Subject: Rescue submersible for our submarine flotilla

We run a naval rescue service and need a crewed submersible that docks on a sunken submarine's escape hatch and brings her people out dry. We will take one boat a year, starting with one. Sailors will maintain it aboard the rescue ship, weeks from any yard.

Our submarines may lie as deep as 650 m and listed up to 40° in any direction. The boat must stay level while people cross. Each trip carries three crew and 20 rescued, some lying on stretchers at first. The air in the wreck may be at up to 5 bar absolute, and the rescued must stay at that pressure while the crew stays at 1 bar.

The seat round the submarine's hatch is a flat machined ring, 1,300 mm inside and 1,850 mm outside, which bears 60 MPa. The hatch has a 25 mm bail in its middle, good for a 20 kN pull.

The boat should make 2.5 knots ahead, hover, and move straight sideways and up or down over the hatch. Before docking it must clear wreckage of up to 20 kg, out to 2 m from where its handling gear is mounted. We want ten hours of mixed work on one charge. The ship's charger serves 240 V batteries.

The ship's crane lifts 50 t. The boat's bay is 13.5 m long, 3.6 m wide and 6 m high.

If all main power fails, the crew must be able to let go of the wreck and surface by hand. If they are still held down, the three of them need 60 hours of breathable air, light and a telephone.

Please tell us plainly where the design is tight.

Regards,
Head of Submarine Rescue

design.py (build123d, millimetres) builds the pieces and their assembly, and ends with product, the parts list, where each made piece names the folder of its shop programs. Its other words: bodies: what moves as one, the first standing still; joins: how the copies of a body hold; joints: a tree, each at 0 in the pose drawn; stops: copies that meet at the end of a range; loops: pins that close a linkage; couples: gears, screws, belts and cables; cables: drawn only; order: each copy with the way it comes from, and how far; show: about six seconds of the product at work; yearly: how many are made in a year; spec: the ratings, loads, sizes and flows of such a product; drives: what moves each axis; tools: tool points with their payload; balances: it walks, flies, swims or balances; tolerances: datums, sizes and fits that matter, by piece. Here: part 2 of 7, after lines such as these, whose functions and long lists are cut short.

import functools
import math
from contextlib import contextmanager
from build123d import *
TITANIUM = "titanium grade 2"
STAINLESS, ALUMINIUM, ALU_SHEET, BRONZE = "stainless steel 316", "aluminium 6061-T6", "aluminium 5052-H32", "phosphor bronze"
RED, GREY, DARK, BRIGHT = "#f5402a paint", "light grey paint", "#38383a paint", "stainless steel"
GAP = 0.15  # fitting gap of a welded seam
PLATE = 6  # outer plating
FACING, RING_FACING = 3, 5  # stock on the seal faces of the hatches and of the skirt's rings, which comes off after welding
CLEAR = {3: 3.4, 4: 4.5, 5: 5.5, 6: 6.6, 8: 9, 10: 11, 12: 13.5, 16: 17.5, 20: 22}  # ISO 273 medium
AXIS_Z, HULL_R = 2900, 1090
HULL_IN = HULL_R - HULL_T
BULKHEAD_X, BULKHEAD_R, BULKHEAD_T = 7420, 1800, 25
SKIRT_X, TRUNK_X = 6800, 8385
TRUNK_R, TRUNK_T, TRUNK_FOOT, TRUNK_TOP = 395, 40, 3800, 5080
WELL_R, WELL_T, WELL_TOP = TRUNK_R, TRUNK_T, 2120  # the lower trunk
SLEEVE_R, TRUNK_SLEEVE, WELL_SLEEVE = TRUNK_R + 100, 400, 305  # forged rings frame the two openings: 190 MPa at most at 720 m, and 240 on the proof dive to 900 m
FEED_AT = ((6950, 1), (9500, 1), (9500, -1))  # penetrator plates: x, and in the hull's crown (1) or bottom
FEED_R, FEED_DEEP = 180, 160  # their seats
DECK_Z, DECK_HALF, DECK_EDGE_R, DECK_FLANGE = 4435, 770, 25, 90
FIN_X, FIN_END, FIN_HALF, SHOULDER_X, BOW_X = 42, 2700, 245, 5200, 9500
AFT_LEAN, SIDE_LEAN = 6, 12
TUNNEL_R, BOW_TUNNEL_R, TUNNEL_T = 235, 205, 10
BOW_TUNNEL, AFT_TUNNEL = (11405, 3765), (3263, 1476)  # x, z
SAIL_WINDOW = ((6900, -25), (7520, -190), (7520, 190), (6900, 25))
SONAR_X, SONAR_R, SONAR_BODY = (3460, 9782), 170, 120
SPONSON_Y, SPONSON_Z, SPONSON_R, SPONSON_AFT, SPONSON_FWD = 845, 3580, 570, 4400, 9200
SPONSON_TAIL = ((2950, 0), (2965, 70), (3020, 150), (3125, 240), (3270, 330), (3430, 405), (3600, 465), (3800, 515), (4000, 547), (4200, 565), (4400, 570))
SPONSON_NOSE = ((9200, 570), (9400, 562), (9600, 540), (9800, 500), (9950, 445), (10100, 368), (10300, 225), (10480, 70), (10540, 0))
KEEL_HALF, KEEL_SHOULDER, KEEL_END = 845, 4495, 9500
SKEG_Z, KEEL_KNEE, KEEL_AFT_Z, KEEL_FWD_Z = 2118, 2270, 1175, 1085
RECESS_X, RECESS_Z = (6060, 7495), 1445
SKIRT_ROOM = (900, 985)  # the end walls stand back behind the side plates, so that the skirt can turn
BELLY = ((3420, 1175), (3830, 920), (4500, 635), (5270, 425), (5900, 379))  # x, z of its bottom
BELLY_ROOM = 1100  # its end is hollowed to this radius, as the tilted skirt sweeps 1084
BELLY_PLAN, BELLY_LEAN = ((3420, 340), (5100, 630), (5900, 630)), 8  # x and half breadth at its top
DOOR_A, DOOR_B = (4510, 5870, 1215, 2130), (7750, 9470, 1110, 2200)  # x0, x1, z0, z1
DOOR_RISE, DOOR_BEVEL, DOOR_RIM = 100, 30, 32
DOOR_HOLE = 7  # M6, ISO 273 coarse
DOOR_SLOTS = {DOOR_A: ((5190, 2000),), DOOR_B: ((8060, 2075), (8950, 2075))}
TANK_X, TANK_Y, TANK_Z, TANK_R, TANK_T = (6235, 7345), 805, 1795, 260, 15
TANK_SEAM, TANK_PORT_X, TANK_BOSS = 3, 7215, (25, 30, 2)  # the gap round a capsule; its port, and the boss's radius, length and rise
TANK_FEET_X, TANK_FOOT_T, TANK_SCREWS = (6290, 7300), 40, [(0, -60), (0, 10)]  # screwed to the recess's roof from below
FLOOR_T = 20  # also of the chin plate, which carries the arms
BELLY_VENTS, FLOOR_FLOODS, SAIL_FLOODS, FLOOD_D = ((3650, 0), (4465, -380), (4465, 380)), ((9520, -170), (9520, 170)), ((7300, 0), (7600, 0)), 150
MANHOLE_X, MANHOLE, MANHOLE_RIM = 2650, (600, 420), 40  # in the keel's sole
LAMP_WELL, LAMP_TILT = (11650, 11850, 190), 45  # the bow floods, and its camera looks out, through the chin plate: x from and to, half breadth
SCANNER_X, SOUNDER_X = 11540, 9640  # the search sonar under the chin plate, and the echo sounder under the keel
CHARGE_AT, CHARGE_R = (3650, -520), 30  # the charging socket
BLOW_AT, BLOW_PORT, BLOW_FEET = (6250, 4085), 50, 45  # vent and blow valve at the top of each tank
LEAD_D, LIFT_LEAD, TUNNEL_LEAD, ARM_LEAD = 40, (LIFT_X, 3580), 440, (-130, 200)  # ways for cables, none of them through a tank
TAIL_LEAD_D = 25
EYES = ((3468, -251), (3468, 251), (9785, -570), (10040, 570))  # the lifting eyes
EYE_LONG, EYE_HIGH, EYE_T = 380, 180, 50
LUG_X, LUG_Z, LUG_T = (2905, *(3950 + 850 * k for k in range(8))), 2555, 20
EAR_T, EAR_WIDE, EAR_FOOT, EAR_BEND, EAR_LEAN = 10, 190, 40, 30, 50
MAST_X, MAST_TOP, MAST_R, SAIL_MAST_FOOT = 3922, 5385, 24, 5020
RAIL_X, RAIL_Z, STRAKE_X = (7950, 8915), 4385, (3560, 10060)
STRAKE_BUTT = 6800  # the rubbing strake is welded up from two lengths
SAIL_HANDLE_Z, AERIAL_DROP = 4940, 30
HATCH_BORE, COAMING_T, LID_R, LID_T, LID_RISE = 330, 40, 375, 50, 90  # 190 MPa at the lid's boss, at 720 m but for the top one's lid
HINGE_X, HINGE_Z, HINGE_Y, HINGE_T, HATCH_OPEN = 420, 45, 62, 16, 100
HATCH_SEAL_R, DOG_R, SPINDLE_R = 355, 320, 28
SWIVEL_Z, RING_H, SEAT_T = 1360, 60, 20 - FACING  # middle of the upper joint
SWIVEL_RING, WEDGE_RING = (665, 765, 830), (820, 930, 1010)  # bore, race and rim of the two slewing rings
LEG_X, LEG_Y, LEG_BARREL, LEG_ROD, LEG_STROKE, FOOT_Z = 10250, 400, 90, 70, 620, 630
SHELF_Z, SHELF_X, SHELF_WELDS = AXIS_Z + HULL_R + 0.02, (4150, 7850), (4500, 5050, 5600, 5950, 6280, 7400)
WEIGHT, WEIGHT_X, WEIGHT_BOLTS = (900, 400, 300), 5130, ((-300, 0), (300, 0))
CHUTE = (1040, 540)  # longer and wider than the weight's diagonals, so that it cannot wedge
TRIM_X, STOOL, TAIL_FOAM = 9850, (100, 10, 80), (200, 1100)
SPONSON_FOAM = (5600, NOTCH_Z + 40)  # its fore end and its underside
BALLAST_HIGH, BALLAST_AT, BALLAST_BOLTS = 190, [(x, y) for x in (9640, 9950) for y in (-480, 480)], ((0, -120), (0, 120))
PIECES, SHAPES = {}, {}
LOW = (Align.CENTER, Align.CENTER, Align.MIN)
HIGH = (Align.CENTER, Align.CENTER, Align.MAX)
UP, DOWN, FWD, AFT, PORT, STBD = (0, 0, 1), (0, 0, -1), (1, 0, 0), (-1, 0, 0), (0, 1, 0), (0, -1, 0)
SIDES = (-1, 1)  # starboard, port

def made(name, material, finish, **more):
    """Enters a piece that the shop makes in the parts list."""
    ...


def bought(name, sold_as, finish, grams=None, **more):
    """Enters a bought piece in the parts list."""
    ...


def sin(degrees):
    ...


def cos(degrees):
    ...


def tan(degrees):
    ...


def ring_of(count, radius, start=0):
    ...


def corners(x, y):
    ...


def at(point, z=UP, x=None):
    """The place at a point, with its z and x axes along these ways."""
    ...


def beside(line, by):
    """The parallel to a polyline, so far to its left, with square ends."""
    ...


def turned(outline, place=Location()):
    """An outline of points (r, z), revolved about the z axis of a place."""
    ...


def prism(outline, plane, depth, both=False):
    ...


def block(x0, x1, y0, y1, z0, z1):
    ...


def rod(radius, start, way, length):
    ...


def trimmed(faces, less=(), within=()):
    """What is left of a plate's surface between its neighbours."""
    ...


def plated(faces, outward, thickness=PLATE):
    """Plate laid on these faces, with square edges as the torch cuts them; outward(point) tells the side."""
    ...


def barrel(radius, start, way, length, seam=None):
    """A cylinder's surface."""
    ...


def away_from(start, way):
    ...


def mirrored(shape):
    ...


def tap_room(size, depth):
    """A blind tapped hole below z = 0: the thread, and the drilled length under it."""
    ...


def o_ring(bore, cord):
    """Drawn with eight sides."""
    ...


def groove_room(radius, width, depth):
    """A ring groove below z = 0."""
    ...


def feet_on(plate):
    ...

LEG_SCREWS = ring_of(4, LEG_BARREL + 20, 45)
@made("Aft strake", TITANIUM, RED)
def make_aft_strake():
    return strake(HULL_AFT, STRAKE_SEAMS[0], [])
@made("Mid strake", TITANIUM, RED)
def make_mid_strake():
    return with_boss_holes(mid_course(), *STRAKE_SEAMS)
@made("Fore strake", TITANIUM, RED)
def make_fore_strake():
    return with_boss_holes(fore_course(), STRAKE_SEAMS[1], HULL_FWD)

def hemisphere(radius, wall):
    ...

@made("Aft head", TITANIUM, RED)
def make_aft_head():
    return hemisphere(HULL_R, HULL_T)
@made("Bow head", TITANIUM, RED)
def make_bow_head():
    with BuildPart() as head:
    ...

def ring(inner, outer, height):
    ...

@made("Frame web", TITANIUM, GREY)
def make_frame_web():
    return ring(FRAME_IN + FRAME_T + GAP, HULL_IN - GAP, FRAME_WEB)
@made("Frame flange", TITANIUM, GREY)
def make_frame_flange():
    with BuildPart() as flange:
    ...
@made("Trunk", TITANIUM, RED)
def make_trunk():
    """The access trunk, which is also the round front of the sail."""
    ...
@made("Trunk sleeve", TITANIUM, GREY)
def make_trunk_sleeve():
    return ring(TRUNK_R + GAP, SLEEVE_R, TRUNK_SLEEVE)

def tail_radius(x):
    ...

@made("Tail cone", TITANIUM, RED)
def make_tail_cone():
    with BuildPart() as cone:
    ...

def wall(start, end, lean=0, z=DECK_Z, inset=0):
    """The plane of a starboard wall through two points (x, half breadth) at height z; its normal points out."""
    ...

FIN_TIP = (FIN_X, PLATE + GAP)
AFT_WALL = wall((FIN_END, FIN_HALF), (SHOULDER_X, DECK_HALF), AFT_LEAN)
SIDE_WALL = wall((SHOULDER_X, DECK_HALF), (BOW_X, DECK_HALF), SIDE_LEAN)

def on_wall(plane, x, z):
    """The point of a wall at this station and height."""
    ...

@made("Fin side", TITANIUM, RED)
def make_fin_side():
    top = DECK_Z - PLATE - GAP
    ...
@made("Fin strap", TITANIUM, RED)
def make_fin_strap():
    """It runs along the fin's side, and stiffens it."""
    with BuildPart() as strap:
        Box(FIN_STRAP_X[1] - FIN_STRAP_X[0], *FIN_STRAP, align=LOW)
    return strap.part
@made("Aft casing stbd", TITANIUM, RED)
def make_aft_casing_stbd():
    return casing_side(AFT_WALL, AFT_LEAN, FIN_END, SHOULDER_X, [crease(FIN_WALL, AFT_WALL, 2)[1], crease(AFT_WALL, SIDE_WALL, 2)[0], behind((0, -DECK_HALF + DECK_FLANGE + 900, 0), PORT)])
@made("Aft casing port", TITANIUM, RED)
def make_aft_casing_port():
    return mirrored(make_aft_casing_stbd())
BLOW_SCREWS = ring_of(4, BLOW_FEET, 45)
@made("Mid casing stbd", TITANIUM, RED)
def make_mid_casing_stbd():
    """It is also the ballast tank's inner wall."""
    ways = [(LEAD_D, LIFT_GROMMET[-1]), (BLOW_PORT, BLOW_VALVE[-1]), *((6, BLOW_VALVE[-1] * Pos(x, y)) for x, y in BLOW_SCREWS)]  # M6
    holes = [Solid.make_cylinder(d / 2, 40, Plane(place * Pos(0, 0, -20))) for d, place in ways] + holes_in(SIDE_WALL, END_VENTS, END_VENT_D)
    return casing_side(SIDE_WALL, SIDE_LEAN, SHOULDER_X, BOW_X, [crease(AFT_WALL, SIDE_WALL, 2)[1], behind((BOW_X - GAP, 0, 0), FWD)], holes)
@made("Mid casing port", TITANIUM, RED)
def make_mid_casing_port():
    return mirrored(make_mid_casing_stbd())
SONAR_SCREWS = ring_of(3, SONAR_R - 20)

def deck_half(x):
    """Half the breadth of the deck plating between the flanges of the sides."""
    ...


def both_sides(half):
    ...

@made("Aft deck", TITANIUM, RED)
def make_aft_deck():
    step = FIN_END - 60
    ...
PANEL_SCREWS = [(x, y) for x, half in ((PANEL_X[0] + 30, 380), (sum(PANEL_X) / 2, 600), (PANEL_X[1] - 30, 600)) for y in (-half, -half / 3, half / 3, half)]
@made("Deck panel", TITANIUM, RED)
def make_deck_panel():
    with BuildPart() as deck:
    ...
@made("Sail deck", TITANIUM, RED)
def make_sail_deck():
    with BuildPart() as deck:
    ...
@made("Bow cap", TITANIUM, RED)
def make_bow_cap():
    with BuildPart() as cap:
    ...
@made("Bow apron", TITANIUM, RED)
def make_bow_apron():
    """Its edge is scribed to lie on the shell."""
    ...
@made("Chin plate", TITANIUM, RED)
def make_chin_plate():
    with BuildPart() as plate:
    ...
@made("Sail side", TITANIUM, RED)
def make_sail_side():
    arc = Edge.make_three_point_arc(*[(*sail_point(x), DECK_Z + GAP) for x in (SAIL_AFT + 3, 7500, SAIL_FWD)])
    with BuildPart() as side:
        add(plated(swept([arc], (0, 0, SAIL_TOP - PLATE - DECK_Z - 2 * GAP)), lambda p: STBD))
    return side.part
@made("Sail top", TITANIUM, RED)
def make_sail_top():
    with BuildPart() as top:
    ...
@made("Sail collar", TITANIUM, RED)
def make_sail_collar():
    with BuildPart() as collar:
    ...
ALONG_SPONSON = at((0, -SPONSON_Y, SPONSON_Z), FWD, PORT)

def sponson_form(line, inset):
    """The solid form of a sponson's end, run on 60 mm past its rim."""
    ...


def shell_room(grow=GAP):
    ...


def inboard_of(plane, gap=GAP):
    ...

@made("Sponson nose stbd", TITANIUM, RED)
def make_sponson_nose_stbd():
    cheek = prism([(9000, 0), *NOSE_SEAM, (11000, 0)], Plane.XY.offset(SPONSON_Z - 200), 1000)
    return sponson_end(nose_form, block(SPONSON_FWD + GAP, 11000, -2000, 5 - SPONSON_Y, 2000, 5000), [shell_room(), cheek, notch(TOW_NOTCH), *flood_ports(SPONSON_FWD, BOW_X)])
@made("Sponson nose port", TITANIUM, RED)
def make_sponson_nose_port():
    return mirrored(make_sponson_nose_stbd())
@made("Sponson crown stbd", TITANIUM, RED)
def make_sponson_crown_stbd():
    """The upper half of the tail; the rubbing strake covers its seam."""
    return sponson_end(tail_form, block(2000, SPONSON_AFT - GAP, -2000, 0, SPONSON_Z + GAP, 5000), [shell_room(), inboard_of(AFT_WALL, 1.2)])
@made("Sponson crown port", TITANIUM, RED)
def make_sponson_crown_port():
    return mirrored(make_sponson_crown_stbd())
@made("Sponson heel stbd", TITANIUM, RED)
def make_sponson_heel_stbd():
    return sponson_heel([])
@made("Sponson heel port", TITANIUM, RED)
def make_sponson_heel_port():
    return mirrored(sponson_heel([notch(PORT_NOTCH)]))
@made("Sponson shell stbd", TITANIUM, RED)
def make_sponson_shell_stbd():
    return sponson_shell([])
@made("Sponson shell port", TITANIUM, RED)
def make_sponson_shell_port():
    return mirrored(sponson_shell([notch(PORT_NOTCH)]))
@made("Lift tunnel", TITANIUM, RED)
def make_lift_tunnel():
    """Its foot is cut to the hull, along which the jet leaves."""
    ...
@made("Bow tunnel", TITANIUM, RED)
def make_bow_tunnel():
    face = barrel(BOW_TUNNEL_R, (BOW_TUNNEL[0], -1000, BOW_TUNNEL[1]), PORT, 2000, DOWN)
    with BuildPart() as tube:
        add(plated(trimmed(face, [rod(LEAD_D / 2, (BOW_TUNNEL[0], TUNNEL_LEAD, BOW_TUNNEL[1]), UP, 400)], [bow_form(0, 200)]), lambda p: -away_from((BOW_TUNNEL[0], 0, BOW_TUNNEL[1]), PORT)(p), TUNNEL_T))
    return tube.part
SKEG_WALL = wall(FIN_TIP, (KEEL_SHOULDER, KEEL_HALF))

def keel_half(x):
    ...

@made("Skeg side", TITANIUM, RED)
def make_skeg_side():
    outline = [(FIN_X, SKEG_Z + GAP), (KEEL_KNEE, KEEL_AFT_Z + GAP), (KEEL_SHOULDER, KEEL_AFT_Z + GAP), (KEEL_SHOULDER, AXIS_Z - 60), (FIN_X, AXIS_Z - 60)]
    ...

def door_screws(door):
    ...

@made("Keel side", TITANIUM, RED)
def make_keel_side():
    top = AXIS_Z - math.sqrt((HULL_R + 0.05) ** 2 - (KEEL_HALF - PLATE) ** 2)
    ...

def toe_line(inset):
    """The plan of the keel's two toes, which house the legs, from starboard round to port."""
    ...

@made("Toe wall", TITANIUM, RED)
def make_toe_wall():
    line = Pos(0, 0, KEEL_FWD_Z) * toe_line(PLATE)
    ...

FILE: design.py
@made("Keel floor", TITANIUM, RED)
def make_keel_floor():
    with BuildPart() as floor:
        with BuildSketch(Plane.XY.offset(KEEL_FWD_Z - FLOOR_T)):
            with BuildLine():
                add(toe_line(0))
                ends = sorted((toe_line(0) @ 0, toe_line(0) @ 1), key=lambda p: p.Y)
                Polyline(ends[0], (RECESS_X[1], -KEEL_HALF), (RECESS_X[1], KEEL_HALF), ends[1])
            make_face()
            with Locations((SKIRT_X, 0)):
                Circle(SKIRT_ROOM[1], mode=Mode.SUBTRACT)
            with Locations(*[(x + u, y + v) for x, y in BALLAST_AT for u, v in BALLAST_BOLTS]):
                Circle(CLEAR[20] / 2, mode=Mode.SUBTRACT)
            with Locations(*[(LEG_X, s * LEG_Y) for s in SIDES]):
                Circle(LEG_BARREL + 1, mode=Mode.SUBTRACT)
                with Locations(*LEG_SCREWS):
                    Circle(6, mode=Mode.SUBTRACT)  # M12
            with Locations(*FLOOR_FLOODS):
                Circle(FLOOD_D / 2, mode=Mode.SUBTRACT)
            with Locations(*feet_on("keel floor"), (SOUNDER_X, 0)):
                Circle(6, mode=Mode.SUBTRACT)  # M12
        extrude(amount=FLOOR_T, dir=UP)
    return floor.part


LEG_WEB, LEG_WEB_X, LEG_HOSE_Z = (280, 16), 115, 1700  # breadth and thickness; from the leg's axis


@made("Leg web", TITANIUM, GREY)
def make_leg_web():
    """One ahead of each leg and one abaft it carry its 80 kN, and the moment of 10 kN of drag at the foot, straight up to the shell."""
    with BuildPart() as web:
        with BuildSketch(Plane.YZ):
            with Locations((-LEG_Y, KEEL_FWD_Z)):
                Rectangle(LEG_WEB[0], AXIS_Z - KEEL_FWD_Z, align=(Align.CENTER, Align.MIN))
            with Locations((0, AXIS_Z)):
                Circle(HULL_R + 0.05, mode=Mode.SUBTRACT)
            with Locations((-LEG_Y, LEG_HOSE_Z)):
                Circle(50, mode=Mode.SUBTRACT)
        extrude(amount=LEG_WEB[1] / 2, both=True)
    return web.part


MANHOLE_SCREWS = [(u * (MANHOLE[0] + MANHOLE_RIM) / 2, v * (MANHOLE[1] + MANHOLE_RIM) / 2) for u, v in (*corners(1, 0.5), *corners(0.5, 1))]
CHARGE_SCREWS = ring_of(4, CHARGE_R + 15, 45)


@made("Keel sole", TITANIUM, RED)
def make_keel_sole():
    with BuildPart() as sole:
        with BuildSketch(Plane.XY.offset(KEEL_AFT_Z - FLOOR_T)):
            Polygon(*both_sides([(x, keel_half(x)) for x in (KEEL_KNEE + 6, KEEL_SHOULDER, RECESS_X[0])]), align=None)
            with Locations((SKIRT_X, 0)):
                Circle(SKIRT_ROOM[0], mode=Mode.SUBTRACT)
            with Locations(*feet_on("keel sole")):
                Circle(6, mode=Mode.SUBTRACT)  # M12
            with Locations(*[(WEIGHT_X + x, y) for x, y in WEIGHT_BOLTS]):
                Circle(CLEAR[20] / 2, mode=Mode.SUBTRACT)
            with Locations(*BELLY_VENTS):
                Circle(FLOOD_D / 2, mode=Mode.SUBTRACT)
            with Locations((MANHOLE_X, 0)):
                RectangleRounded(*MANHOLE, 100, mode=Mode.SUBTRACT)
                with Locations(*MANHOLE_SCREWS):
                    Circle(4, mode=Mode.SUBTRACT)  # M8
            with Locations(CHARGE_AT):
                Circle(CHARGE_R + 0.5, mode=Mode.SUBTRACT)
                with Locations(*CHARGE_SCREWS):
                    Circle(3, mode=Mode.SUBTRACT)  # M6
        extrude(amount=FLOOR_T, dir=UP)
    return sole.part


@made("Manhole cover", TITANIUM, RED)
def make_manhole_cover():
    """Skeg and tail cone flood and drain through its slots."""
    with BuildPart() as cover:
        with BuildSketch():
            RectangleRounded(MANHOLE[0] + 2 * MANHOLE_RIM, MANHOLE[1] + 2 * MANHOLE_RIM, 100 + MANHOLE_RIM)
            with GridLocations(0, 90, 1, 4):
                SlotOverall(MANHOLE[0] - 140, 55, mode=Mode.SUBTRACT)
            with Locations(*MANHOLE_SCREWS):
                Circle(CLEAR[8] / 2, mode=Mode.SUBTRACT)
        extrude(amount=PLATE)
    return cover.part


@bought("Charging socket", "wet-mate shore socket 300 V 100 A, flange mounted, with pressure cap and interlock contact", RED, 2200)
def make_charging_socket():
    with BuildPart() as socket:
        add(turned([(0, 22), (CHARGE_R, 22), (CHARGE_R, 8), (CHARGE_R + 25, 8), (CHARGE_R + 25, 0), (CHARGE_R, 0), (CHARGE_R, -100), (0, -100)]))
        with Locations(*CHARGE_SCREWS):
            Hole(CLEAR[6] / 2)
    return socket.part


@made("Skeg sole", TITANIUM, RED)
def make_skeg_sole():
    run = Vector(KEEL_KNEE - FIN_X, 0, KEEL_AFT_Z - SKEG_Z)
    with BuildPart() as sole:
        with BuildSketch(Plane((FIN_X, 0, SKEG_Z), x_dir=run, z_dir=Vector(PORT).cross(run))):
            Polygon(*both_sides([(0, FIN_TIP[1]), (run.length, keel_half(KEEL_KNEE))]), align=None)
        extrude(amount=PLATE, dir=Vector(PORT).cross(run))
    return sole.part


BELLY_TOP = KEEL_AFT_Z - FLOOR_T - GAP


@functools.cache
def belly_form(inset, above=0):
    """The solid form of the belly abaft the skirt: its profile, between sides that lean in."""
    first, last = Vector(BELLY[0]), Vector(BELLY[-1])
    line = [first + (first - Vector(BELLY[1])) / 2, *BELLY[1:-1], last + (last - Vector(BELLY[-2])) / 2]
    bottom = beside([tuple(Vector(p))[:2] for p in line], inset)
    with BuildPart() as form:
        with BuildSketch(Plane.XZ) as profile:
            Polygon(*bottom, (bottom[-1][0], 1400), (bottom[0][0], 1400), align=None)
            fillet([v for v in profile.vertices() if BELLY[0][0] < v.X < BELLY[-1][0]], 900 - inset)
        extrude(amount=1000, both=True)
        for start, end in zip(BELLY_PLAN, BELLY_PLAN[1:]):
            side = inboard_of(wall(start, end, -BELLY_LEAN, BELLY_TOP), -inset)
            add(side & side.mirror(Plane.XZ), mode=Mode.INTERSECT)
        split(bisect_by=Plane.XY.offset(BELLY_TOP + above), keep=Keep.BOTTOM)
    return form.part


WEIGHT_WAY = [size + 2 * (PLATE + GAP) for size in CHUTE]


@made("Belly", TITANIUM, RED)
def make_belly():
    with BuildPart() as belly:
        add(belly_form(0))
        add(belly_form(PLATE, 10), mode=Mode.SUBTRACT)
        add(rod(BELLY_ROOM + PLATE + GAP, (SKIRT_X, 0, 0), UP, 1400), mode=Mode.SUBTRACT)
        split(bisect_by=Plane.YZ.offset(BELLY[-1][0]), keep=Keep.BOTTOM)
        with BuildSketch():
            with Locations((WEIGHT_X, 0)):
                Rectangle(*WEIGHT_WAY)
        extrude(amount=BELLY_TOP, mode=Mode.SUBTRACT)
    return belly.part


@functools.cache
def belly_section():
    return belly_form(0).intersect(Plane.XZ).face()


@made("Chute side", TITANIUM, RED)
def make_chute_side():
    """The chute's walls run through the belly's skin, and leave the weight no ledge. Notches let the air out at the top and the water at the foot."""
    with BuildPart() as side:
        with BuildSketch(Plane.XZ) as outline:
            add(Plane.XZ.to_local_coords(belly_section()))
            with Locations((WEIGHT_X, 0)):
                Rectangle(CHUTE[0] + 2 * PLATE, 2 * AXIS_Z, mode=Mode.INTERSECT)
            low = outline.vertices().sort_by(Axis.Y)[0]
            with Locations((WEIGHT_X - 250, BELLY_TOP), (WEIGHT_X + 250, BELLY_TOP), (low.X - 60, low.Y)):
                Circle(35, mode=Mode.SUBTRACT)
        extrude(amount=PLATE / 2, both=True)
    return side.part


CHUTE_ENDS = {"Aft": WEIGHT_X - (CHUTE[0] + PLATE) / 2, "Fore": WEIGHT_X + (CHUTE[0] + PLATE) / 2}


def chute_end(x):
    foot = belly_section().intersect(Axis((x, 0, 0), UP)).vertices().sort_by(Axis.Z)[0].Z
    with BuildPart() as end:
        Box(PLATE, CHUTE[1] - 2 * GAP, round(BELLY_TOP - foot), align=HIGH)
    return end.part


@made("Aft chute end", TITANIUM, RED)
def make_aft_chute_end():
    return chute_end(CHUTE_ENDS["Aft"])


@made("Fore chute end", TITANIUM, RED)
def make_fore_chute_end():
    return chute_end(CHUTE_ENDS["Fore"])


@functools.cache
def door_form(door, inset):
    """A battery door's solid form, lying on z = 0 with its rim."""
    length, height = door[1] - door[0], door[3] - door[2]
    lean = math.degrees(math.atan2(DOOR_BEVEL, DOOR_RISE - PLATE))
    foot = 2 * (DOOR_RIM + 8 + inset * tan((90 - lean) / 2))
    with BuildPart() as form:
        with BuildSketch(Plane.XY.offset(PLATE - inset)):
            Rectangle(length - foot, height - foot)
        extrude(amount=DOOR_RISE - PLATE, taper=lean)
        fillet([e for e in form.edges() if e.center().Z > PLATE + 1], 30 - inset)
        with Locations((0, 0, PLATE - inset)):
            Box(length + 120, height + 120, 40, align=HIGH)
        fillet([e for e in form.faces().filter_by(Plane.XY).sort_by(Axis.Z)[1].inner_wires()[0].edges()], 12 + inset)
    return form.part


def on_door(door, spots):
    return [(x - (door[0] + door[1]) / 2, z - (door[2] + door[3]) / 2) for x, z in spots]


def door_slots(door, s=-1):
    """The flood slots of the door on this side."""
    return [(-s * x, y) for x, y in on_door(door, DOOR_SLOTS[door])]


def battery_door(door, s=-1):
    with BuildPart() as pan:
        add(door_form(door, 0))
        Box(door[1] - door[0], door[3] - door[2], 400, mode=Mode.INTERSECT)
        add(door_form(door, PLATE), mode=Mode.SUBTRACT)
        with BuildSketch():
            with Locations(*door_slots(door, s)):
                SlotOverall(160, 60)
            with Locations(*on_door(door, door_screws(door))):
                Circle(DOOR_HOLE / 2)
        extrude(amount=200, both=True, mode=Mode.SUBTRACT)
    return pan.part


@made("Aft door", TITANIUM, RED)
def make_aft_door():
    return battery_door(DOOR_A)


@made("Fore door stbd", TITANIUM, RED)
def make_fore_door_stbd():
    return battery_door(DOOR_B)

@made("Fore door port", TITANIUM, RED)
def make_fore_door_port():
    """Pressed in the starboard one's tool; only its slots differ."""
    return battery_door(DOOR_B, 1)


TANK_PORT = at((0, -TANK_R - TANK_BOSS[2], TANK_PORT_X - TANK_X[0]), STBD)  # at its bottom


@made("Tank barrel", TITANIUM, RED)
def make_tank_barrel():
    """The variable ballast tanks are the capsules beside the skirt. They draw out sideways, and so open the way to the skirt's screws and valves."""
    port = rod(TANK_BOSS[0] + GAP, (0, 0, TANK_PORT.position.Z), STBD, 2 * TANK_R)
    with BuildPart() as shell:
        add(plated(trimmed(barrel(TANK_R - TANK_T, (0, 0, 0), UP, TANK_X[1] - TANK_X[0] - 2 * GAP, PORT), [port]), away_from((0, 0, 0), UP), TANK_T))
    return shell.part


@made("Tank boss", TITANIUM, GREY)
def make_tank_boss():
    """Welded into a tank's wall, it gives the penetrator's seal a flat, turned face."""
    radius, long, _ = TANK_BOSS
    with BuildPart() as boss:
        Cylinder(radius, long, align=HIGH)
        Hole(10)  # M20
    return boss.part


def tank_saddle():
    with BuildPart() as foot:
        with BuildSketch(Plane.YZ):
            with Locations((KEEL_HALF - TANK_Y, 0)):
                Rectangle(135, TANK_R, align=(Align.MAX, Align.MIN))
            with Locations((0, TANK_Z - RECESS_Z - FLOOR_T)):
                Circle(TANK_R + 0.05, mode=Mode.SUBTRACT)
        extrude(amount=TANK_FOOT_T / 2, both=True)
    return foot.part


@made("Tank foot", TITANIUM, RED)
def make_tank_foot():
    """Drawn for the port side."""
    with BuildPart() as foot:
        add(tank_saddle())
        with Locations(*[at((x, y, 0), DOWN) for x, y in TANK_SCREWS]):
            add(tap_room(12, 24), mode=Mode.SUBTRACT)
    return foot.part


@made("Tank head", TITANIUM, RED)
def make_tank_head():
    return hemisphere(TANK_R, TANK_T)


@made("Ported head", TITANIUM, GREY)
def make_ported_head():
    """The half of a trim sphere that takes its pipe."""
    with BuildPart() as head:
        add(make_tank_head())
        Hole(TANK_BOSS[0] + GAP)
    return head.part


# ---------------------------------------------------------------- inner plates and fittings of the outer hull
def plate_between(x0, x1, half0, half1, z, thickness, holes=()):
    """A level plate; holes: (diameter, points)."""
    with BuildPart() as plate:
        with BuildSketch(Plane.XY.offset(z)):
            Polygon(*both_sides([(x0, half0), (x1, half1)]), align=None)
            for d, points in holes:
                with Locations(*points):
                    Circle(d / 2, mode=Mode.SUBTRACT)
        extrude(amount=thickness, dir=UP)
    return plate.part


def recess_wall(floor):
    with BuildPart() as wall_plate:
        Box(PLATE, 2 * (KEEL_HALF - PLATE - GAP), RECESS_Z - floor - GAP, align=LOW)
    return wall_plate.part


@made("Aft recess wall", TITANIUM, RED)
def make_aft_recess_wall():
    return recess_wall(KEEL_AFT_Z)


@made("Fore recess wall", TITANIUM, RED)
def make_fore_recess_wall():
    return recess_wall(KEEL_FWD_Z)


CAMERAS = [(x, y) for x in (RECESS_X[0] + 50, RECESS_X[1] - 50) for y in (-760, 760)]  # they watch the docking seat


@made("Recess roof", TITANIUM, RED)
def make_recess_roof():
    """Its opening leaves the skirt's screws free."""
    half, feet = KEEL_HALF - PLATE - GAP, [(x, s * (TANK_Y + y)) for x in TANK_FEET_X for s in SIDES for _, y in TANK_SCREWS]
    return plate_between(SKIRT_X - SKIRT_ROOM[0] - PLATE, SKIRT_X + SKIRT_ROOM[1] + PLATE, half, half, RECESS_Z, FLOOR_T, [(2 * SWIVEL_RING[2] - 36, [(SKIRT_X, 0)]), (12, CAMERAS), (CLEAR[12], feet)])


@made("Belly end", TITANIUM, RED)
def make_belly_end():
    with BuildPart() as end:
        half = BELLY_PLAN[-1][1] - PLATE  # square ends, which the rolls start from
        wrap = trimmed(barrel(BELLY_ROOM + PLATE, (SKIRT_X, 0, 0), UP, 1400, FWD), within=[belly_form(0), block(0, SKIRT_X, -half, half, 0, 1400)])
        add(plated(wrap, lambda point: FWD))
    return end.part


@made("Aft tunnel", TITANIUM, RED)
def make_aft_tunnel():
    inside = inboard_of(SKEG_WALL, -PLATE - GAP)
    with BuildPart() as tube:
        with Locations(at((AFT_TUNNEL[0], -1000, AFT_TUNNEL[1]), PORT)):
            add(ring(TUNNEL_R - TUNNEL_T, TUNNEL_R, 2000))
        add(inside & inside.mirror(Plane.XZ), mode=Mode.INTERSECT)
        add(rod(TAIL_LEAD_D / 2, (AFT_TUNNEL[0], TUNNEL_LEAD, AFT_TUNNEL[1]), FWD, 400), mode=Mode.SUBTRACT)
    return tube.part


@made("Sponson bulkhead", TITANIUM, GREY)
def make_sponson_bulkhead():
    with BuildPart() as wall_plate:
        with Locations(at((0, -SPONSON_Y, SPONSON_Z), FWD)):
            Cylinder(SPONSON_R - PLATE - GAP, PLATE)
        add([rod(HULL_R + 0.05, (-1000, 0, AXIS_Z), FWD, 2000), inboard_of(SIDE_WALL, 0.05)], mode=Mode.SUBTRACT)
    return wall_plate.part


@bought("Blow valve", "ballast tank valve block: 24 V vent valve DN 50, 24 V blow valve 400 bar and a non-return inlet for the hand blow, with flange seal, for 1000 m", BRIGHT, 3600)
def make_blow_valve():
    with BuildPart() as valve:
        add(turned([(0, 40), (BLOW_PORT / 2, 40), (BLOW_PORT / 2, 0), (56, 0), (56, 10), (36, 10), (36, 110), (0, 110)]))
        with Locations(*BLOW_SCREWS):
            Hole(CLEAR[6] / 2)
    return valve.part


def grommet(hole, bore, long):
    return turned([(bore / 2, 3), (hole / 2 + 4, 3), (hole / 2 + 4, 0), (hole / 2 + 0.3, 0), (hole / 2 + 0.3, -long), (bore / 2, -long)])


@bought("Grommet 40", "push-in cable grommet for a 40 hole, bore 34, EPDM", "black rubber", material="rubber EPDM")
def make_grommet_40():
    return grommet(LEAD_D, 34, 20)


@bought("Grommet 25", "push-in cable grommet for a 25 hole, bore 22, EPDM", "black rubber", material="rubber EPDM")
def make_grommet_25():
    return grommet(TAIL_LEAD_D, 22, 15)


def rubbing_strake(start, end):
    line = [(x, -SPONSON_Y - r - GAP) for x, r in (*SPONSON_TAIL, *SPONSON_NOSE)]
    with BuildPart() as strake_bar:
        with BuildSketch(Plane.XY.offset(-LUG_T / 2)):
            Polygon(*line, *beside(line, -32)[::-1], align=None)
            with Locations(((start + end) / 2, -SPONSON_Y)):
                Rectangle(end - start, 2000, mode=Mode.INTERSECT)
        extrude(amount=LUG_T, dir=UP)
    return strake_bar.part


@made("Aft rubbing strake", TITANIUM, RED)
def make_aft_rubbing_strake():
    return rubbing_strake(STRAKE_X[0], STRAKE_BUTT)


@made("Fore rubbing strake", TITANIUM, RED)
def make_fore_rubbing_strake():
    return rubbing_strake(STRAKE_BUTT + GAP, STRAKE_X[1])


@made("Lifting eye", TITANIUM, RED)
def make_lifting_eye():
    with BuildPart() as eye:
        with BuildSketch(Plane.XZ):
            Ellipse(EYE_LONG / 2, EYE_HIGH)
            split(bisect_by=Plane.XZ, keep=Keep.BOTTOM)
            with BuildSketch(mode=Mode.SUBTRACT) as opening:
                Ellipse(EYE_LONG / 2 - 55, EYE_HIGH - 50)
                split(bisect_by=Plane.XZ.offset(-35), keep=Keep.BOTTOM)
                fillet(opening.vertices().group_by(Axis.Y)[0], 15)
        extrude(amount=EYE_T / 2, both=True)
    return eye.part


def eye_stay(y):
    """Two of them carry an eye's load from the deck down to the shell."""
    with BuildPart() as stay:
        with BuildSketch(Plane.YZ):
            with Locations((-abs(y), DECK_Z - PLATE - GAP)):
                Rectangle(180, DECK_Z - AXIS_Z, align=(Align.CENTER, Align.MAX))
            with Locations((0, AXIS_Z)):
                Circle(HULL_R + 0.02, mode=Mode.SUBTRACT)
        extrude(amount=LUG_T / 2, both=True)
    return stay.part


@made("Aft eye stay", TITANIUM, GREY)
def make_aft_eye_stay():
    return eye_stay(EYES[0][1])


@made("Fore eye stay", TITANIUM, GREY)
def make_fore_eye_stay():
    return eye_stay(EYES[2][1])


@made("Lug", TITANIUM, RED)
def make_lug():
    """Its foot lies on z = 0; the ear is bent up from it, toward +y."""
    centre = (0, EAR_FOOT / 2, EAR_BEND + EAR_T)
    with BuildPart() as lug:
        Box(EAR_WIDE, EAR_FOOT, EAR_T, align=LOW)
        revolve(lug.faces().sort_by(Axis.Y)[-1], Axis(centre, FWD), EAR_LEAN)
        with BuildSketch(Plane(Pos(*centre) * Rot(EAR_LEAN, 0, 0) * Pos(0, 0, -centre[2]))) as ear:
            Polygon((-EAR_WIDE / 2, 0), (EAR_WIDE / 2, 0), (0, 165), align=None)
            fillet(ear.vertices().sort_by(Axis.Y)[-1], 55)
            with Locations((0, 55)):
                Circle(26, mode=Mode.SUBTRACT)
        extrude(amount=EAR_T)
    return lug.part


def pad_eye(saddled):
    """Stands on z = 0, its root along x; a saddled one sits across the hull."""
    with BuildPart() as eye:
        with BuildSketch(Plane.XZ) as outline:
            Polygon((-95, -10 * saddled), (95, -10 * saddled), (0, 280), align=None)
            fillet(outline.vertices().sort_by(Axis.Y)[-1], 55)
            with Locations((0, 108)):
                Circle(28, mode=Mode.SUBTRACT)
            if saddled:
                with Locations((0, -HULL_R)):
                    Circle(HULL_R, mode=Mode.SUBTRACT)
        extrude(amount=LUG_T / 2, both=True)
    return eye.part


@made("Tow eye", TITANIUM, RED)
def make_tow_eye():
    return pad_eye(True)


@made("Bow eye", TITANIUM, RED)
def make_bow_eye():
    return pad_eye(False)


def mast(length):
    with BuildPart() as post:
        Cylinder(MAST_R, length, align=HIGH)
        with Locations(at((MAST_R, 0, -AERIAL_DROP), FWD)):
            add(tap_room(10, 24), mode=Mode.SUBTRACT)
    return post.part


@made("Deck mast", TITANIUM, RED)
def make_deck_mast():
    return mast(MAST_TOP - DECK_Z)


@made("Sail mast", TITANIUM, RED)
def make_sail_mast():
    return mast(MAST_TOP - SAIL_MAST_FOOT)


@bought("Insulator", "aerial strain insulator 36 x 180 with M10 stud", "#404040 plastic", 350, threads=[{"male": True, "d": 10, "pitch": 1.5, "from": [0, 0, 0], "to": [0, 0, -18]}])
def make_insulator():
    return turned([(0, -18), (5, -18), (5, 0), (18, 0), (18, 165), (8, 180), (0, 180)])


HANDLE_R, HANDLE_BEND, HANDLE_OUT, SAIL_HANDLE, SAIL_HANDLE_OUT = 10, 30, 75, 160, 170
SAIL_SPLAY = math.degrees(math.asin(SAIL_HANDLE / 2 / TRUNK_R))


def handle(span, splay=0, out=HANDLE_OUT):
    """Its legs lean out by the splay, to stand square on a round wall."""
    corner = span / 2 + out * tan(splay)
    with BuildPart() as bar:
        with BuildLine(Plane.XZ) as path:
            FilletPolyline((-span / 2, 0), (-corner, out), (corner, out), (span / 2, 0), radius=HANDLE_BEND)
        with BuildSketch(Plane((-span / 2, 0, 0), z_dir=(-sin(splay), 0, cos(splay)))):
            Circle(HANDLE_R)
        sweep(path=path.wire())
    return bar.part


@made("Deck rail", TITANIUM, RED)
def make_deck_rail():
    return handle(RAIL_X[1] - RAIL_X[0])


@made("Sail handle", TITANIUM, RED)
def make_sail_handle():
    return handle(SAIL_HANDLE, SAIL_SPLAY, SAIL_HANDLE_OUT)


@made("Sail window", "ABS", "black plastic")
def make_sail_window():
    """The radio window in the sail's top."""
    return prism(SAIL_WINDOW, Plane.XY, 5)


@bought("Antenna", "radio antenna and tuner 24 V, potted, for 1000 m", "grey plastic", 1200)
def make_antenna():
    return turned([(0, 0), (70, 0), (70, -40), (60, -50), (0, -50)])


@bought("Sonar", "hydroacoustic transducer 24 V for underwater telephone and homing, flange mounted, for 1000 m", "black rubber", 14000)
def make_sonar():
    with BuildPart() as sonar:
        Cylinder(SONAR_R, 10, align=LOW)
        Cylinder(SONAR_BODY, 90, align=HIGH)
        with Locations(*SONAR_SCREWS):
            Hole(CLEAR[6] / 2)
    return sonar.part


M12_STUD = [{"male": True, "d": 12, "pitch": 1.75, "from": [0, 0, 0], "to": [0, 0, -14]}]


@bought("Search sonar", "scanning sonar 24 V 10 W, 360 degrees, range 300 m, for 1000 m, M12 stud", "black plastic", 1300, threads=M12_STUD)
def make_search_sonar():
    """It hangs under the chin between the arms' posts, and looks ahead and down."""
    return turned([(0, -14), (6, -14), (6, 0), (36, 0), (36, 65), (42, 70), (42, 112), (30, 125), (0, 125)])


@bought("Echo sounder", "echo sounder and Doppler log 24 V 5 W, range 100 m, for 1000 m, M12 stud", RED, 900, threads=M12_STUD)
def make_echo_sounder():
    return turned([(0, -14), (6, -14), (6, 0), (50, 0), (50, 22), (40, 30), (0, 30)])


@bought("Camera", "underwater camera with LED ring 24 V 30 W, M12 stud", "black plastic", 1500, threads=M12_STUD)
def make_camera():
    return turned([(0, -14), (6, -14), (6, 0), (34, 0), (34, 70), (42, 78), (42, 105), (30, 105), (30, 102), (0, 102)])


@bought("Floodlight", "underwater LED floodlight 24 V 100 W, M12 stud", "black plastic", 1400, threads=M12_STUD)
def make_floodlight():
    return turned([(0, -14), (6, -14), (6, 0), (30, 0), (30, 45), (48, 70), (48, 90), (42, 90), (42, 87), (0, 87)])


LAMP_PLATE, LAMP_UP, LAMP_Y = (130, 15), 75, 125


@made("Lamp plate", TITANIUM, RED)
def make_lamp_plate():
    """It leans over the chin plate's opening, with the bow camera between two floodlights."""
    return plate_between(0, LAMP_PLATE[0], LAMP_WELL[2], LAMP_WELL[2], -LAMP_PLATE[1], LAMP_PLATE[1], [(12, [(LAMP_UP, y) for y in (-LAMP_Y, 0, LAMP_Y)])])


ANODE_STUD, ANODE_TAP = 12, 15  # M10


@bought("Anode", "zinc anode 40 x 30 with M10 stud", "zinc", 270, threads=[{"male": True, "d": 10, "pitch": 1.5, "from": [0, 0, 0], "to": [0, 0, -ANODE_STUD]}])
def make_anode():
    """One guards each pod, arm and steel weight against the titanium for 200 Ah, some 40 dives."""
    return turned([(0, -ANODE_STUD), (5, -ANODE_STUD), (5, 0), (20, 0), (20, 26), (16, 30), (0, 30)])


BEAM, PILLAR_R, KNEE, STIFFENER = (60, 40), 20, (140, 120, 25), (1035, 12, 65)
BEAM_X, BEAM_FOOT = [x for x, _ in PANEL_SCREWS[::4]], DECK_Z - PLATE - BEAM[1]
STIFFENERS = ((0, 200, 0), (0, 520, 11), (1, 200, 0), (1, 600, 0))  # bay, half breadth and splay


def beam_half(k):
    return deck_half(BEAM_X[k] - BEAM[0] / 2) + 40


def deck_beam(k):
    screws, half = PANEL_SCREWS[4 * k:4 * k + 4], beam_half(k)
    return plate_between(-BEAM[0] / 2 - 20, BEAM[0] / 2 + 20, half, half, -BEAM[1], BEAM[1], [(10, [(0, y) for _, y in screws])])


@made("Aft deck beam", TITANIUM, GREY)
def make_aft_deck_beam():
    return deck_beam(0)


@made("Deck beam", TITANIUM, GREY)
def make_deck_beam():
    return deck_beam(1)


def knee_place(k, s):
    """Under a beam's end, square to the casing's side; its y points inboard."""
    wall = (SIDE_WALL if k else AFT_WALL).offset(-PLATE - 0.05)
    corner, out = on_wall(wall, BEAM_X[k] - (BEAM[0] - KNEE[2]) / 2, BEAM_FOOT), wall.z_dir
    return at((corner.X, -s * corner.Y, corner.Z), UP, (s * out.Y, out.X, 0))


def deck_knee(lean):
    """It carries a beam's end to the casing's side."""
    long, deep, thickness = KNEE
    heel = -deep * tan(lean)
    return prism([(0, 0), (heel, -deep), (heel + 15, -deep), (long, -15), (long, 0)], Plane.YZ, thickness / 2, both=True)


@made("Aft deck knee", TITANIUM, GREY)
def make_aft_deck_knee():
    return deck_knee(AFT_LEAN)


@made("Deck knee", TITANIUM, GREY)
def make_deck_knee():
    return deck_knee(SIDE_LEAN)


PILLAR_LONG = round(BEAM_FOOT - SHELF_Z - FLOOR_T) - 0.1


@made("Deck pillar", TITANIUM, GREY)
def make_deck_pillar():
    """It props a beam's middle on the hull's crown."""
    with BuildPart() as pillar:
        Cylinder(PILLAR_R, PILLAR_LONG, align=LOW)
    return pillar.part


@made("Panel stiffener", TITANIUM, GREY)
def make_panel_stiffener():
    with BuildPart() as bar:
        Box(*STIFFENER, align=HIGH)
    return bar.part


@made("Shelf", TITANIUM, GREY)
def make_shelf():
    """Lies on the hull's crown, under the deck, and is welded down through its slots."""
    with BuildPart() as shelf:
        with BuildSketch(Plane.XY.offset(SHELF_Z)):
            Polygon(*both_sides([(SHELF_X[0], 400), (SHOULDER_X + 100, 640), (SHELF_X[1], 640)]), align=None)
            with Locations(*[(x, 0) for x in SHELF_WELDS]):
                SlotOverall(240, 70, mode=Mode.SUBTRACT)
            with Locations((FEED_AT[0][0], 0)):
                Circle(FEED_R + 40, mode=Mode.SUBTRACT)
            with Locations(*feet_on("shelf")):
                Circle(6, mode=Mode.SUBTRACT)  # M12
        extrude(amount=FLOOR_T, dir=UP)
    return shelf.part


@bought("Tail foam", "casting resin filled with glass spheres (syntactic foam) for 1000 m, 0.55 g/cm3", "yellow plastic", 185000, material="epoxy resin")
def make_tail_foam():
    """Pumped in against a dam, through the cone's manhole, when all welding on the tail is done."""
    inset = PLATE * math.hypot(1, tail_radius(TAIL_FOAM[0] + 1) - tail_radius(TAIL_FOAM[0])) + 0.1
    return turned([(0, TAIL_FOAM[0]), *((tail_radius(x) - inset, x) for x in TAIL_FOAM), (0, TAIL_FOAM[1])])


SYNTACTIC_FOAM, SPONSON_FOAM_GRAMS = PIECES["Tail foam"]["bought"], 404000


@bought("Sponson foam stbd", SYNTACTIC_FOAM, RED, SPONSON_FOAM_GRAMS, material="epoxy resin")
def make_sponson_foam_stbd():
    """Pumped in against shuttering, through the after flood port, when all welding is done."""
    (end, level), inset = SPONSON_FOAM, PLATE + 1
    line = sponson_form(SPONSON_TAIL, inset)[:-2]
    with BuildPart() as foam:
        add(turned([*line, (SPONSON_R - inset, end - SPONSON_TAIL[0][0]), (0, end - SPONSON_TAIL[0][0])], ALONG_SPONSON * Pos(0, 0, SPONSON_TAIL[0][0])))
        split(bisect_by=Plane.XY.offset(level))
        add([shell_room(1), inboard_of(AFT_WALL, 0.1) & inboard_of(SIDE_WALL, 0.1)], mode=Mode.SUBTRACT)
    return foam.part


@bought("Sponson foam port", SYNTACTIC_FOAM, RED, SPONSON_FOAM_GRAMS, material="epoxy resin")
def make_sponson_foam_port():
    return mirrored(make_sponson_foam_stbd())


@made("Tank stool", TITANIUM, GREY)
def make_tank_stool():
    return ring(STOOL[0] - STOOL[1], STOOL[0], STOOL[2])


@made("Drop weight", "mild steel S235", RED)
def make_drop_weight():
    with BuildPart() as weight:
        Box(*WEIGHT, align=HIGH)
        with Locations(*WEIGHT_BOLTS):
            add(tap_room(20, 42), mode=Mode.SUBTRACT)
        with Locations(at((0, 0, -WEIGHT[2]), DOWN)):
            add(tap_room(10, ANODE_TAP), mode=Mode.SUBTRACT)
    return weight.part

@made("Trim ballast", "mild steel S235", RED)
def make_trim_ballast():
    """Sawn to the length at which the boat hangs level and weightless under water."""
    with BuildPart() as weight:
        Box(WEIGHT[2], WEIGHT[1], BALLAST_HIGH, align=LOW)
        with Locations(*[at((x, y, 0), DOWN) for x, y in BALLAST_BOLTS]):
            add(tap_room(20, 36), mode=Mode.SUBTRACT)
        with Locations((0, 0, BALLAST_HIGH)):
            add(tap_room(10, ANODE_TAP), mode=Mode.SUBTRACT)
    return weight.part


@bought("Release bolt", "separation bolt M20 x 55, parted either by its 24 V initiator or by its 300 bar piston", BRIGHT, 450, threads=[{"male": True, "d": 20, "pitch": 2.5, "from": [0, 0, -20], "to": [0, 0, -55]}])
def make_release_bolt():
    with BuildPart() as bolt:
        with BuildSketch():
            RegularPolygon(18, 6, major_radius=False)
        extrude(amount=40)
        Cylinder(10, 55, align=HIGH)
    return bolt.part


# ---------------------------------------------------------------- trunks, hatches, viewports and penetrators
ADAPTER_Z = (SWIVEL_Z + RING_H / 2, SWIVEL_Z + RING_H / 2 + 45)  # at its seat
ADAPTER_FOOT = ADAPTER_Z[0] - RING_FACING


RELIEF_Z, RELIEF_SPOT, RELIEF_THREAD = 80, (44, 4), (64, 2)  # the relief valve's port: its height above the adapter, radius and depth of its spot face, and its thread
RELIEF_BORE, RELIEF_BODY, RELIEF_SHANK, RELIEF_HEX = 50, (42, 140), 30, (75, 30)  # DN 50; the body's radius and length; the hexagon across its flats, and its length
RELIEF_HANDLE = (56, 8, 58)  # of its hand stop: length, thickness, and reach from the spot face
RELIEF_PORT, WELL_AT = at((RELIEF_SPOT[1] - WELL_R, 0, RELIEF_Z), AFT), Pos(SKIRT_X, 0, ADAPTER_Z[1]) * Rot(0, 0, 180)  # the long seam lies aft, and the port looks ahead between two ribs


def well_tube():
    return ring(WELL_R - WELL_T, WELL_R, WELL_TOP - ADAPTER_Z[1])


@made("Well", TITANIUM, GREY)
def make_well():
    """The lower trunk, between the skirt and its hatch."""
    with BuildPart() as well:
        add(well_tube())
        with Locations(RELIEF_PORT):
            Cylinder(RELIEF_SPOT[0], WELL_T, align=LOW, mode=Mode.SUBTRACT)
            Cylinder(RELIEF_THREAD[0] / 2, WELL_T, align=HIGH, mode=Mode.SUBTRACT)
    return well.part


@bought("Well relief valve", "relief valve DN 50, opens at 0.1 bar, Kv 25, two non-return poppets in series, each tight against 100 bar, M64 x 2, with face seal, sea strainer and hand stop, wired open", BRIGHT, 5000,
        threads=[{"male": True, "d": RELIEF_THREAD[0], "pitch": RELIEF_THREAD[1], "from": [0, 0, 0], "to": [0, 0, -RELIEF_SHANK]}])
def make_well_relief_valve():
    """As the boat rises it lets out the air that is shut in between the well's two lids, so that their dogs never carry it. The stop is only for a leak while docked."""
    long, thick, reach = RELIEF_HANDLE
    with BuildPart() as valve:
        Cylinder(*RELIEF_BODY, align=LOW)
        with BuildSketch(Plane.XY.offset(RELIEF_BODY[1])):
            RegularPolygon(RELIEF_HEX[0] / 2, 6, major_radius=False)
        extrude(amount=RELIEF_HEX[1])
        Cylinder(RELIEF_THREAD[0] / 2, RELIEF_SHANK, align=HIGH)
        Hole(RELIEF_BORE / 2)
        Box(RELIEF_THREAD[0], thick, thick, align=LOW)  # the stem's guide
        Cylinder(3, reach, align=HIGH)
        with Locations((0, 0, -reach)):
            Box(long, thick, thick, align=LOW)
    return valve.part


@made("Well sleeve", TITANIUM, GREY)
def make_well_sleeve():
    return ring(WELL_R + GAP, SLEEVE_R, WELL_SLEEVE)


RUNG, RUNG_PITCH = 300, 280
RUNG_SPLAY = -math.degrees(math.asin(RUNG / 2 / (TRUNK_R - TRUNK_T)))


@made("Rung", TITANIUM, GREY)
def make_rung():
    """In trunk and well; a rope ladder is hooked on the lowest one to reach down through the skirt."""
    return handle(RUNG, RUNG_SPLAY)


BULKHEAD_FLAT, BULKHEAD_GLANDS = 530, [(470 * sin(turn), -470 * cos(turn)) for turn in (-15, -5, 5, 15)]
BULKHEAD_RISE = lambda r: math.sqrt(BULKHEAD_R**2 - BULKHEAD_FLAT**2) - math.sqrt(BULKHEAD_R**2 - r**2)
BULKHEAD_IN = [(HATCH_BORE + 20, 0), (BULKHEAD_FLAT, 0), *((r, BULKHEAD_RISE(r)) for r in (660, 790, 910, 1000))]
BULKHEAD_IN += [(HULL_IN - BULKHEAD_T - GAP, BULKHEAD_IN[-1][1] + rise) for rise in (45, 90)]  # it ends in a straight that slides into the shell


@made("Bulkhead", TITANIUM, GREY)
def make_bulkhead():
    """Dished toward the control room, against the rescue compartment's 6 bar."""
    with BuildPart() as dome:
        add(turned([*BULKHEAD_IN, *beside(BULKHEAD_IN, -BULKHEAD_T)[::-1]]))
        with Locations(*BULKHEAD_GLANDS):
            Hole(10)  # M20
    return dome.part


GROOVE = (10, 6.5)  # a soft cord of 8, squeezed by 16 % when the spokes have sprung, asks 3.1 kN of the dogs and 70 N m of the wheel: 140 N in each hand
BALANCE_FEET, BALANCE_LEVER = [(30, -41), (30, 41)], (-35, 40)  # from the hinge
BAYONET, LUG_TURNS = (60, 90, 8), (60, 180, 300)  # a lug's length, breadth and corner radius
DOG_RAMP = (60, 321, 2.5)  # under each lug: its length, its outer edge and its rise


def coaming_plate():
    with BuildPart() as coaming:
        with BuildSketch() as plan:
            Circle(TRUNK_R)
            RectangleRounded(HINGE_X + 55, 2 * HINGE_Y + 100, 25, align=(Align.MIN, Align.CENTER))
            Circle(HATCH_BORE, mode=Mode.SUBTRACT)
            with PolarLocations(HATCH_BORE, 3, LUG_TURNS[0]):
                RectangleRounded(*BAYONET)
            fillet([v for v in plan.vertices() if min(abs(math.hypot(v.X, v.Y) - r) for r in (HATCH_BORE, TRUNK_R)) < 0.01 and abs(v.Y) > 1], 5)
        extrude(amount=-COAMING_T)
    return coaming.part


@made("Coaming", TITANIUM, RED)
def make_coaming():
    """A hatch's seat, with three ramped bayonet lugs and an ear for the hinge; its face is z = 0."""
    (long, edge, rise), entry = DOG_RAMP, BAYONET[1] / 2
    with BuildPart() as coaming:
        add(coaming_plate())
        with BuildSketch(*[Plane.YZ.rotated((0, 0, turn)).offset(edge) for turn in LUG_TURNS]):
            Polygon((entry - long, -COAMING_T), (entry, -COAMING_T), (entry, rise - COAMING_T), align=None)
        extrude(amount=-BAYONET[0], mode=Mode.SUBTRACT)
        add(groove_room(HATCH_SEAL_R, *GROOVE), mode=Mode.SUBTRACT)
        with Locations(*[(HINGE_X + x, y) for x, y in BALANCE_FEET]):
            Hole(5)  # M10
    return coaming.part


@bought("Hatch seal", "O-ring 702 x 8 NBR, 50 Shore", "black rubber", material="rubber NBR")
def make_hatch_seal():
    return o_ring(2 * HATCH_SEAL_R - 8, 8)


BOSS_R, LID_VALVE = 45, (-92, 0)
LID_IN = [(BOSS_R, LID_RISE), (120, LID_RISE), (180, 75), (235, 51), (285, 24), (328, -FACING), (LID_R, -FACING)]  # as spun
LID_OUT = beside(LID_IN, LID_T)


@made("Hatch lid", TITANIUM, RED)
def make_hatch_lid():
    """Each lid lies on the side that the higher pressure comes from: the sea seats the docking hatch, the rescue room's air seats the lower one, and a valve relieves the well between them."""
    with BuildPart() as lid:
        add(turned([*LID_IN, *LID_OUT[::-1]]))
        split(bisect_by=Plane.XY)
        with Locations(LID_VALVE):
            Hole(10)  # M20
    return lid.part


@bought("Equalising valve", "equalising needle valve M20, 100 bar, with face seal, worked by key from either side", BRIGHT, 180, threads=[{"male": True, "d": 20, "pitch": 2.5, "from": [0, 0, 0], "to": [0, 0, -30]}])
def make_equalising_valve():
    with BuildPart() as valve:
        with BuildSketch():
            RegularPolygon(15, 6, major_radius=False)
        extrude(amount=8)
        Cylinder(10, 30, align=HIGH)
        with Locations((0, 0, 14)):
            Box(8, 8, LID_T + 40, align=HIGH)
    return valve.part


BOSS_TOP, WASHER_T, DOG_PLAY = LID_RISE + LID_T + 6, 2, 1
SPINDLE_HEAD = BOSS_TOP + WASHER_T


@made("Spindle boss", TITANIUM, RED)
def make_spindle_boss():
    r, stem, foot = SPINDLE_R + 0.05, BOSS_R - 0.2, 0.5 - COAMING_T - DOG_PLAY
    return turned([(r + 1, foot), (r, foot + 1), (r, BOSS_TOP - 1), (r + 1, BOSS_TOP), (58, BOSS_TOP), (58, LID_RISE + LID_T), (stem, LID_RISE + LID_T), (stem, foot + 1), (stem - 1, foot)])


DOG_SCREWS, WHEEL_T, SPINDLE_GROOVE = ring_of(4, 18, 45), 30, 60
BAR_R, BAR_LONG, BAR_Z = 10, 520, SPINDLE_HEAD + 19
SPOKE, SPOKE_END, SPOKE_TURNS = 50, 302, [turn - 5 for turn in LUG_TURNS]  # dogged, each roller stands on the flat beyond its ramp
ROLLERS = [Rot(0, 0, turn) * at((SPOKE_END, 0, -WHEEL_T / 2), FWD) for turn in SPOKE_TURNS]
WHEEL_STOP, WHEEL_STOP_AT = (18, 12, 25), Rot(0, 0, LUG_TURNS[1]) * Pos(DOG_R - 13, BAYONET[1] / 2)
LUG_CORNER = Vector(HATCH_BORE - BAYONET[0] / 2 + BAYONET[2], BAYONET[1] / 2 - BAYONET[2])
WHEEL_OPEN = round(120 - math.degrees(math.atan2(LUG_CORNER.Y, LUG_CORNER.X) + math.asin((BAYONET[1] / 2 + WHEEL_STOP[1] + BAYONET[2]) / LUG_CORNER.length)))


@made("Spindle", STAINLESS, RED)
def make_spindle():
    """The cross hole in its head takes a bar: welded in on the inner hatches, a rescuer's own on the outer ones."""
    r, foot, g = SPINDLE_R, -COAMING_T - DOG_PLAY, SPINDLE_GROOVE
    with BuildPart() as spindle:
        add(turned([(0, foot), (r - 1, foot), (r, foot + 1), (r, g - 2), (r - 2.4, g - 2), (r - 2.4, g + 2), (r, g + 2), (r, SPINDLE_HEAD), (BOSS_R, SPINDLE_HEAD), (BOSS_R, SPINDLE_HEAD + 33), (BOSS_R - 3, SPINDLE_HEAD + 36), (0, SPINDLE_HEAD + 36)]))
        with Locations(at((0, 0, BAR_Z), PORT)):
            Hole(BAR_R)
        with Locations(*[at((x, y, foot), DOWN) for x, y in DOG_SCREWS]):
            add(tap_room(8, 18), mode=Mode.SUBTRACT)
    return spindle.part


@made("Tommy bar", STAINLESS, BRIGHT)
def make_tommy_bar():
    with BuildPart() as bar:
        Cylinder(BAR_R, BAR_LONG)
    return bar.part


@bought("Spindle seal", "O-ring 51.2 x 3 NBR", "black rubber", material="rubber NBR")
def make_spindle_seal():
    return o_ring(2 * SPINDLE_R - 4.8, 3)


@bought("Thrust washer", "PTFE-faced bronze thrust washer 57 x 90 x 2", "bronze", 65)
def make_thrust_washer():
    """It is shimmed so that the dogged lid comes down on its coaming."""
    return ring(SPINDLE_R + 0.5, BOSS_R, WASHER_T)


def wheel_plate():
    with BuildPart() as wheel:
        with BuildSketch():
            Circle(260)
            Circle(230, mode=Mode.SUBTRACT)
            Circle(50)
            with Locations(*[Rot(0, 0, turn) for turn in SPOKE_TURNS]):
                Rectangle(SPOKE_END, SPOKE, align=(Align.MIN, Align.CENTER))
            with Locations(WHEEL_STOP_AT * Pos(WHEEL_STOP[0] / 2, WHEEL_STOP[1])):
                RectangleRounded(80, 30, 2, align=(Align.MAX, Align.MAX))
        extrude(amount=-WHEEL_T)
    return wheel.part


@made("Hatch wheel", STAINLESS, BRIGHT)
def make_hatch_wheel():
    """The hand wheel; a roller on each spoke runs up the ramp under a lug, and so draws the lid on to its seal."""
    with BuildPart() as wheel:
        add(wheel_plate())
        with Locations(*DOG_SCREWS):
            Hole(CLEAR[8] / 2)
        with Locations(*ROLLERS):
            add(tap_room(12, 28), mode=Mode.SUBTRACT)
    return wheel.part


@bought("Dog roller", "stud-type track roller 32 x 14, M12, crowned, sealed, stainless, 7 kN", BRIGHT, 105, threads=[{"male": True, "d": 12, "pitch": 1.75, "from": [0, 0, 0], "to": [0, 0, -25]}])
def make_dog_roller():
    r = WHEEL_T / 2 + DOG_PLAY - 0.01
    return turned([(0, -25), (6, -25), (6, 0), (10, 0), (10, 1), (r - 1, 1), (r, 2), (r, 14), (r - 1, 15), (0, 15)])


@made("Wheel stop", STAINLESS, BRIGHT)
def make_wheel_stop():
    """It meets one lug when the spokes lie under the lugs, and the next when they are clear of them."""
    with BuildPart() as stop:
        Box(*WHEEL_STOP, align=(Align.CENTER, Align.MIN, Align.MIN))
    return stop.part


HINGE_BORE, HINGE_R, HEEL = 20.3, 30, 62


@made("Hinge arm", TITANIUM, RED)
def make_hinge_arm():
    """Its heel meets the coaming's ear when the lid stands open."""
    heel = HATCH_OPEN - math.degrees(math.asin(HINGE_Z / HEEL))
    with BuildPart() as arm:
        with BuildSketch(Plane.XZ):
            Polygon((80, 60), (80, 152), (140, 152), (260, 135), (HINGE_X - 35, 108), (HINGE_X + HEEL * cos(heel), HINGE_Z + HEEL * sin(heel)), (HINGE_X + 26, HINGE_Z), (HINGE_X, 20), (320, 20), align=None)
            with Locations((HINGE_X, HINGE_Z)):
                Circle(HINGE_R)
                Circle(HINGE_BORE / 2, mode=Mode.SUBTRACT)
                with Locations(BALANCE_LEVER):
                    Circle(CLEAR[12] / 2, mode=Mode.SUBTRACT)
            under = turned([(0, -10), (0, LID_OUT[0][1] + GAP), *beside(LID_OUT, GAP)[1:-1], (LID_R + 3, LID_OUT[-1][1] + GAP), (LID_R + 3, -10)])
            add(Plane.XZ.offset(HINGE_Y).to_local_coords(under.intersect(Plane.XZ.offset(HINGE_Y)).face()), mode=Mode.SUBTRACT)
        extrude(amount=HINGE_T)
    return arm.part


@made("Hinge lug", TITANIUM, RED)
def make_hinge_lug():
    with BuildPart() as lug:
        with BuildSketch(Plane.XZ):
            Rectangle(2 * HINGE_R, HINGE_Z, align=(Align.CENTER, Align.MAX))
            Circle(HINGE_R)
            Circle(HINGE_BORE / 2, mode=Mode.SUBTRACT)
        extrude(amount=HINGE_T / 2, both=True)
    return lug.part


BALANCE = "cam counterbalance with two nitrogen springs 50 x 125, each 10 kN over 35 of stroke, up to 650 N m, with friction brake"  # 700 J; a lid of 143 kg asks 570 N m and 570 J
HANGING_BALANCE = BALANCE + ", cam cut to lift a hanging lid shut"
DOOR_BRAKE = "friction hinge brake 100 N m, adjustable"
CAM_R, GAS_SPRING, GAS_SPRING_AT = 40, (25, 125, 26), at((-42, 0, 38), (-cos(20), 0, sin(20)), PORT)  # the springs lie on the lid between its arms: radius, length and place across
LEVER_T, BALANCE_HALF = 14, HINGE_Y - 0.02
LEVER_THREADS = [{"male": False, "d": 12, "pitch": 1.75, "from": [BALANCE_LEVER[0], s * BALANCE_HALF, BALANCE_LEVER[1]], "to": [BALANCE_LEVER[0], s * (BALANCE_HALF - LEVER_T), BALANCE_LEVER[1]]} for s in SIDES]


def balance_case():
    with BuildPart() as case:
        with BuildSketch(Plane.XZ):
            Circle(CAM_R)
            Rectangle(50, HINGE_Z, align=(Align.CENTER, Align.MAX))
            Circle(16.05, mode=Mode.SUBTRACT)
        extrude(amount=30, both=True)
        add(block(-25, 45, -52, 52, -HINGE_Z, 10 - HINGE_Z))
        with Locations(*BALANCE_FEET):
            Hole(CLEAR[10] / 2)
    return case.part


def spring_yoke():
    """It holds the springs, whose rollers run on the cam in the case."""
    radius, long, across = GAS_SPRING
    with BuildPart() as yoke:
        with Locations(GAS_SPRING_AT):
            Box(2 * BALANCE_HALF, 2 * radius + 2, 50)
            with Locations((-across, 0), (across, 0)):
                Cylinder(radius, long, align=LOW)
        with Locations(at((0, 0, 0), PORT)):
            Cylinder(CAM_R + 0.3, 2 * (BALANCE_HALF - LEVER_T), mode=Mode.SUBTRACT)
    return yoke.part
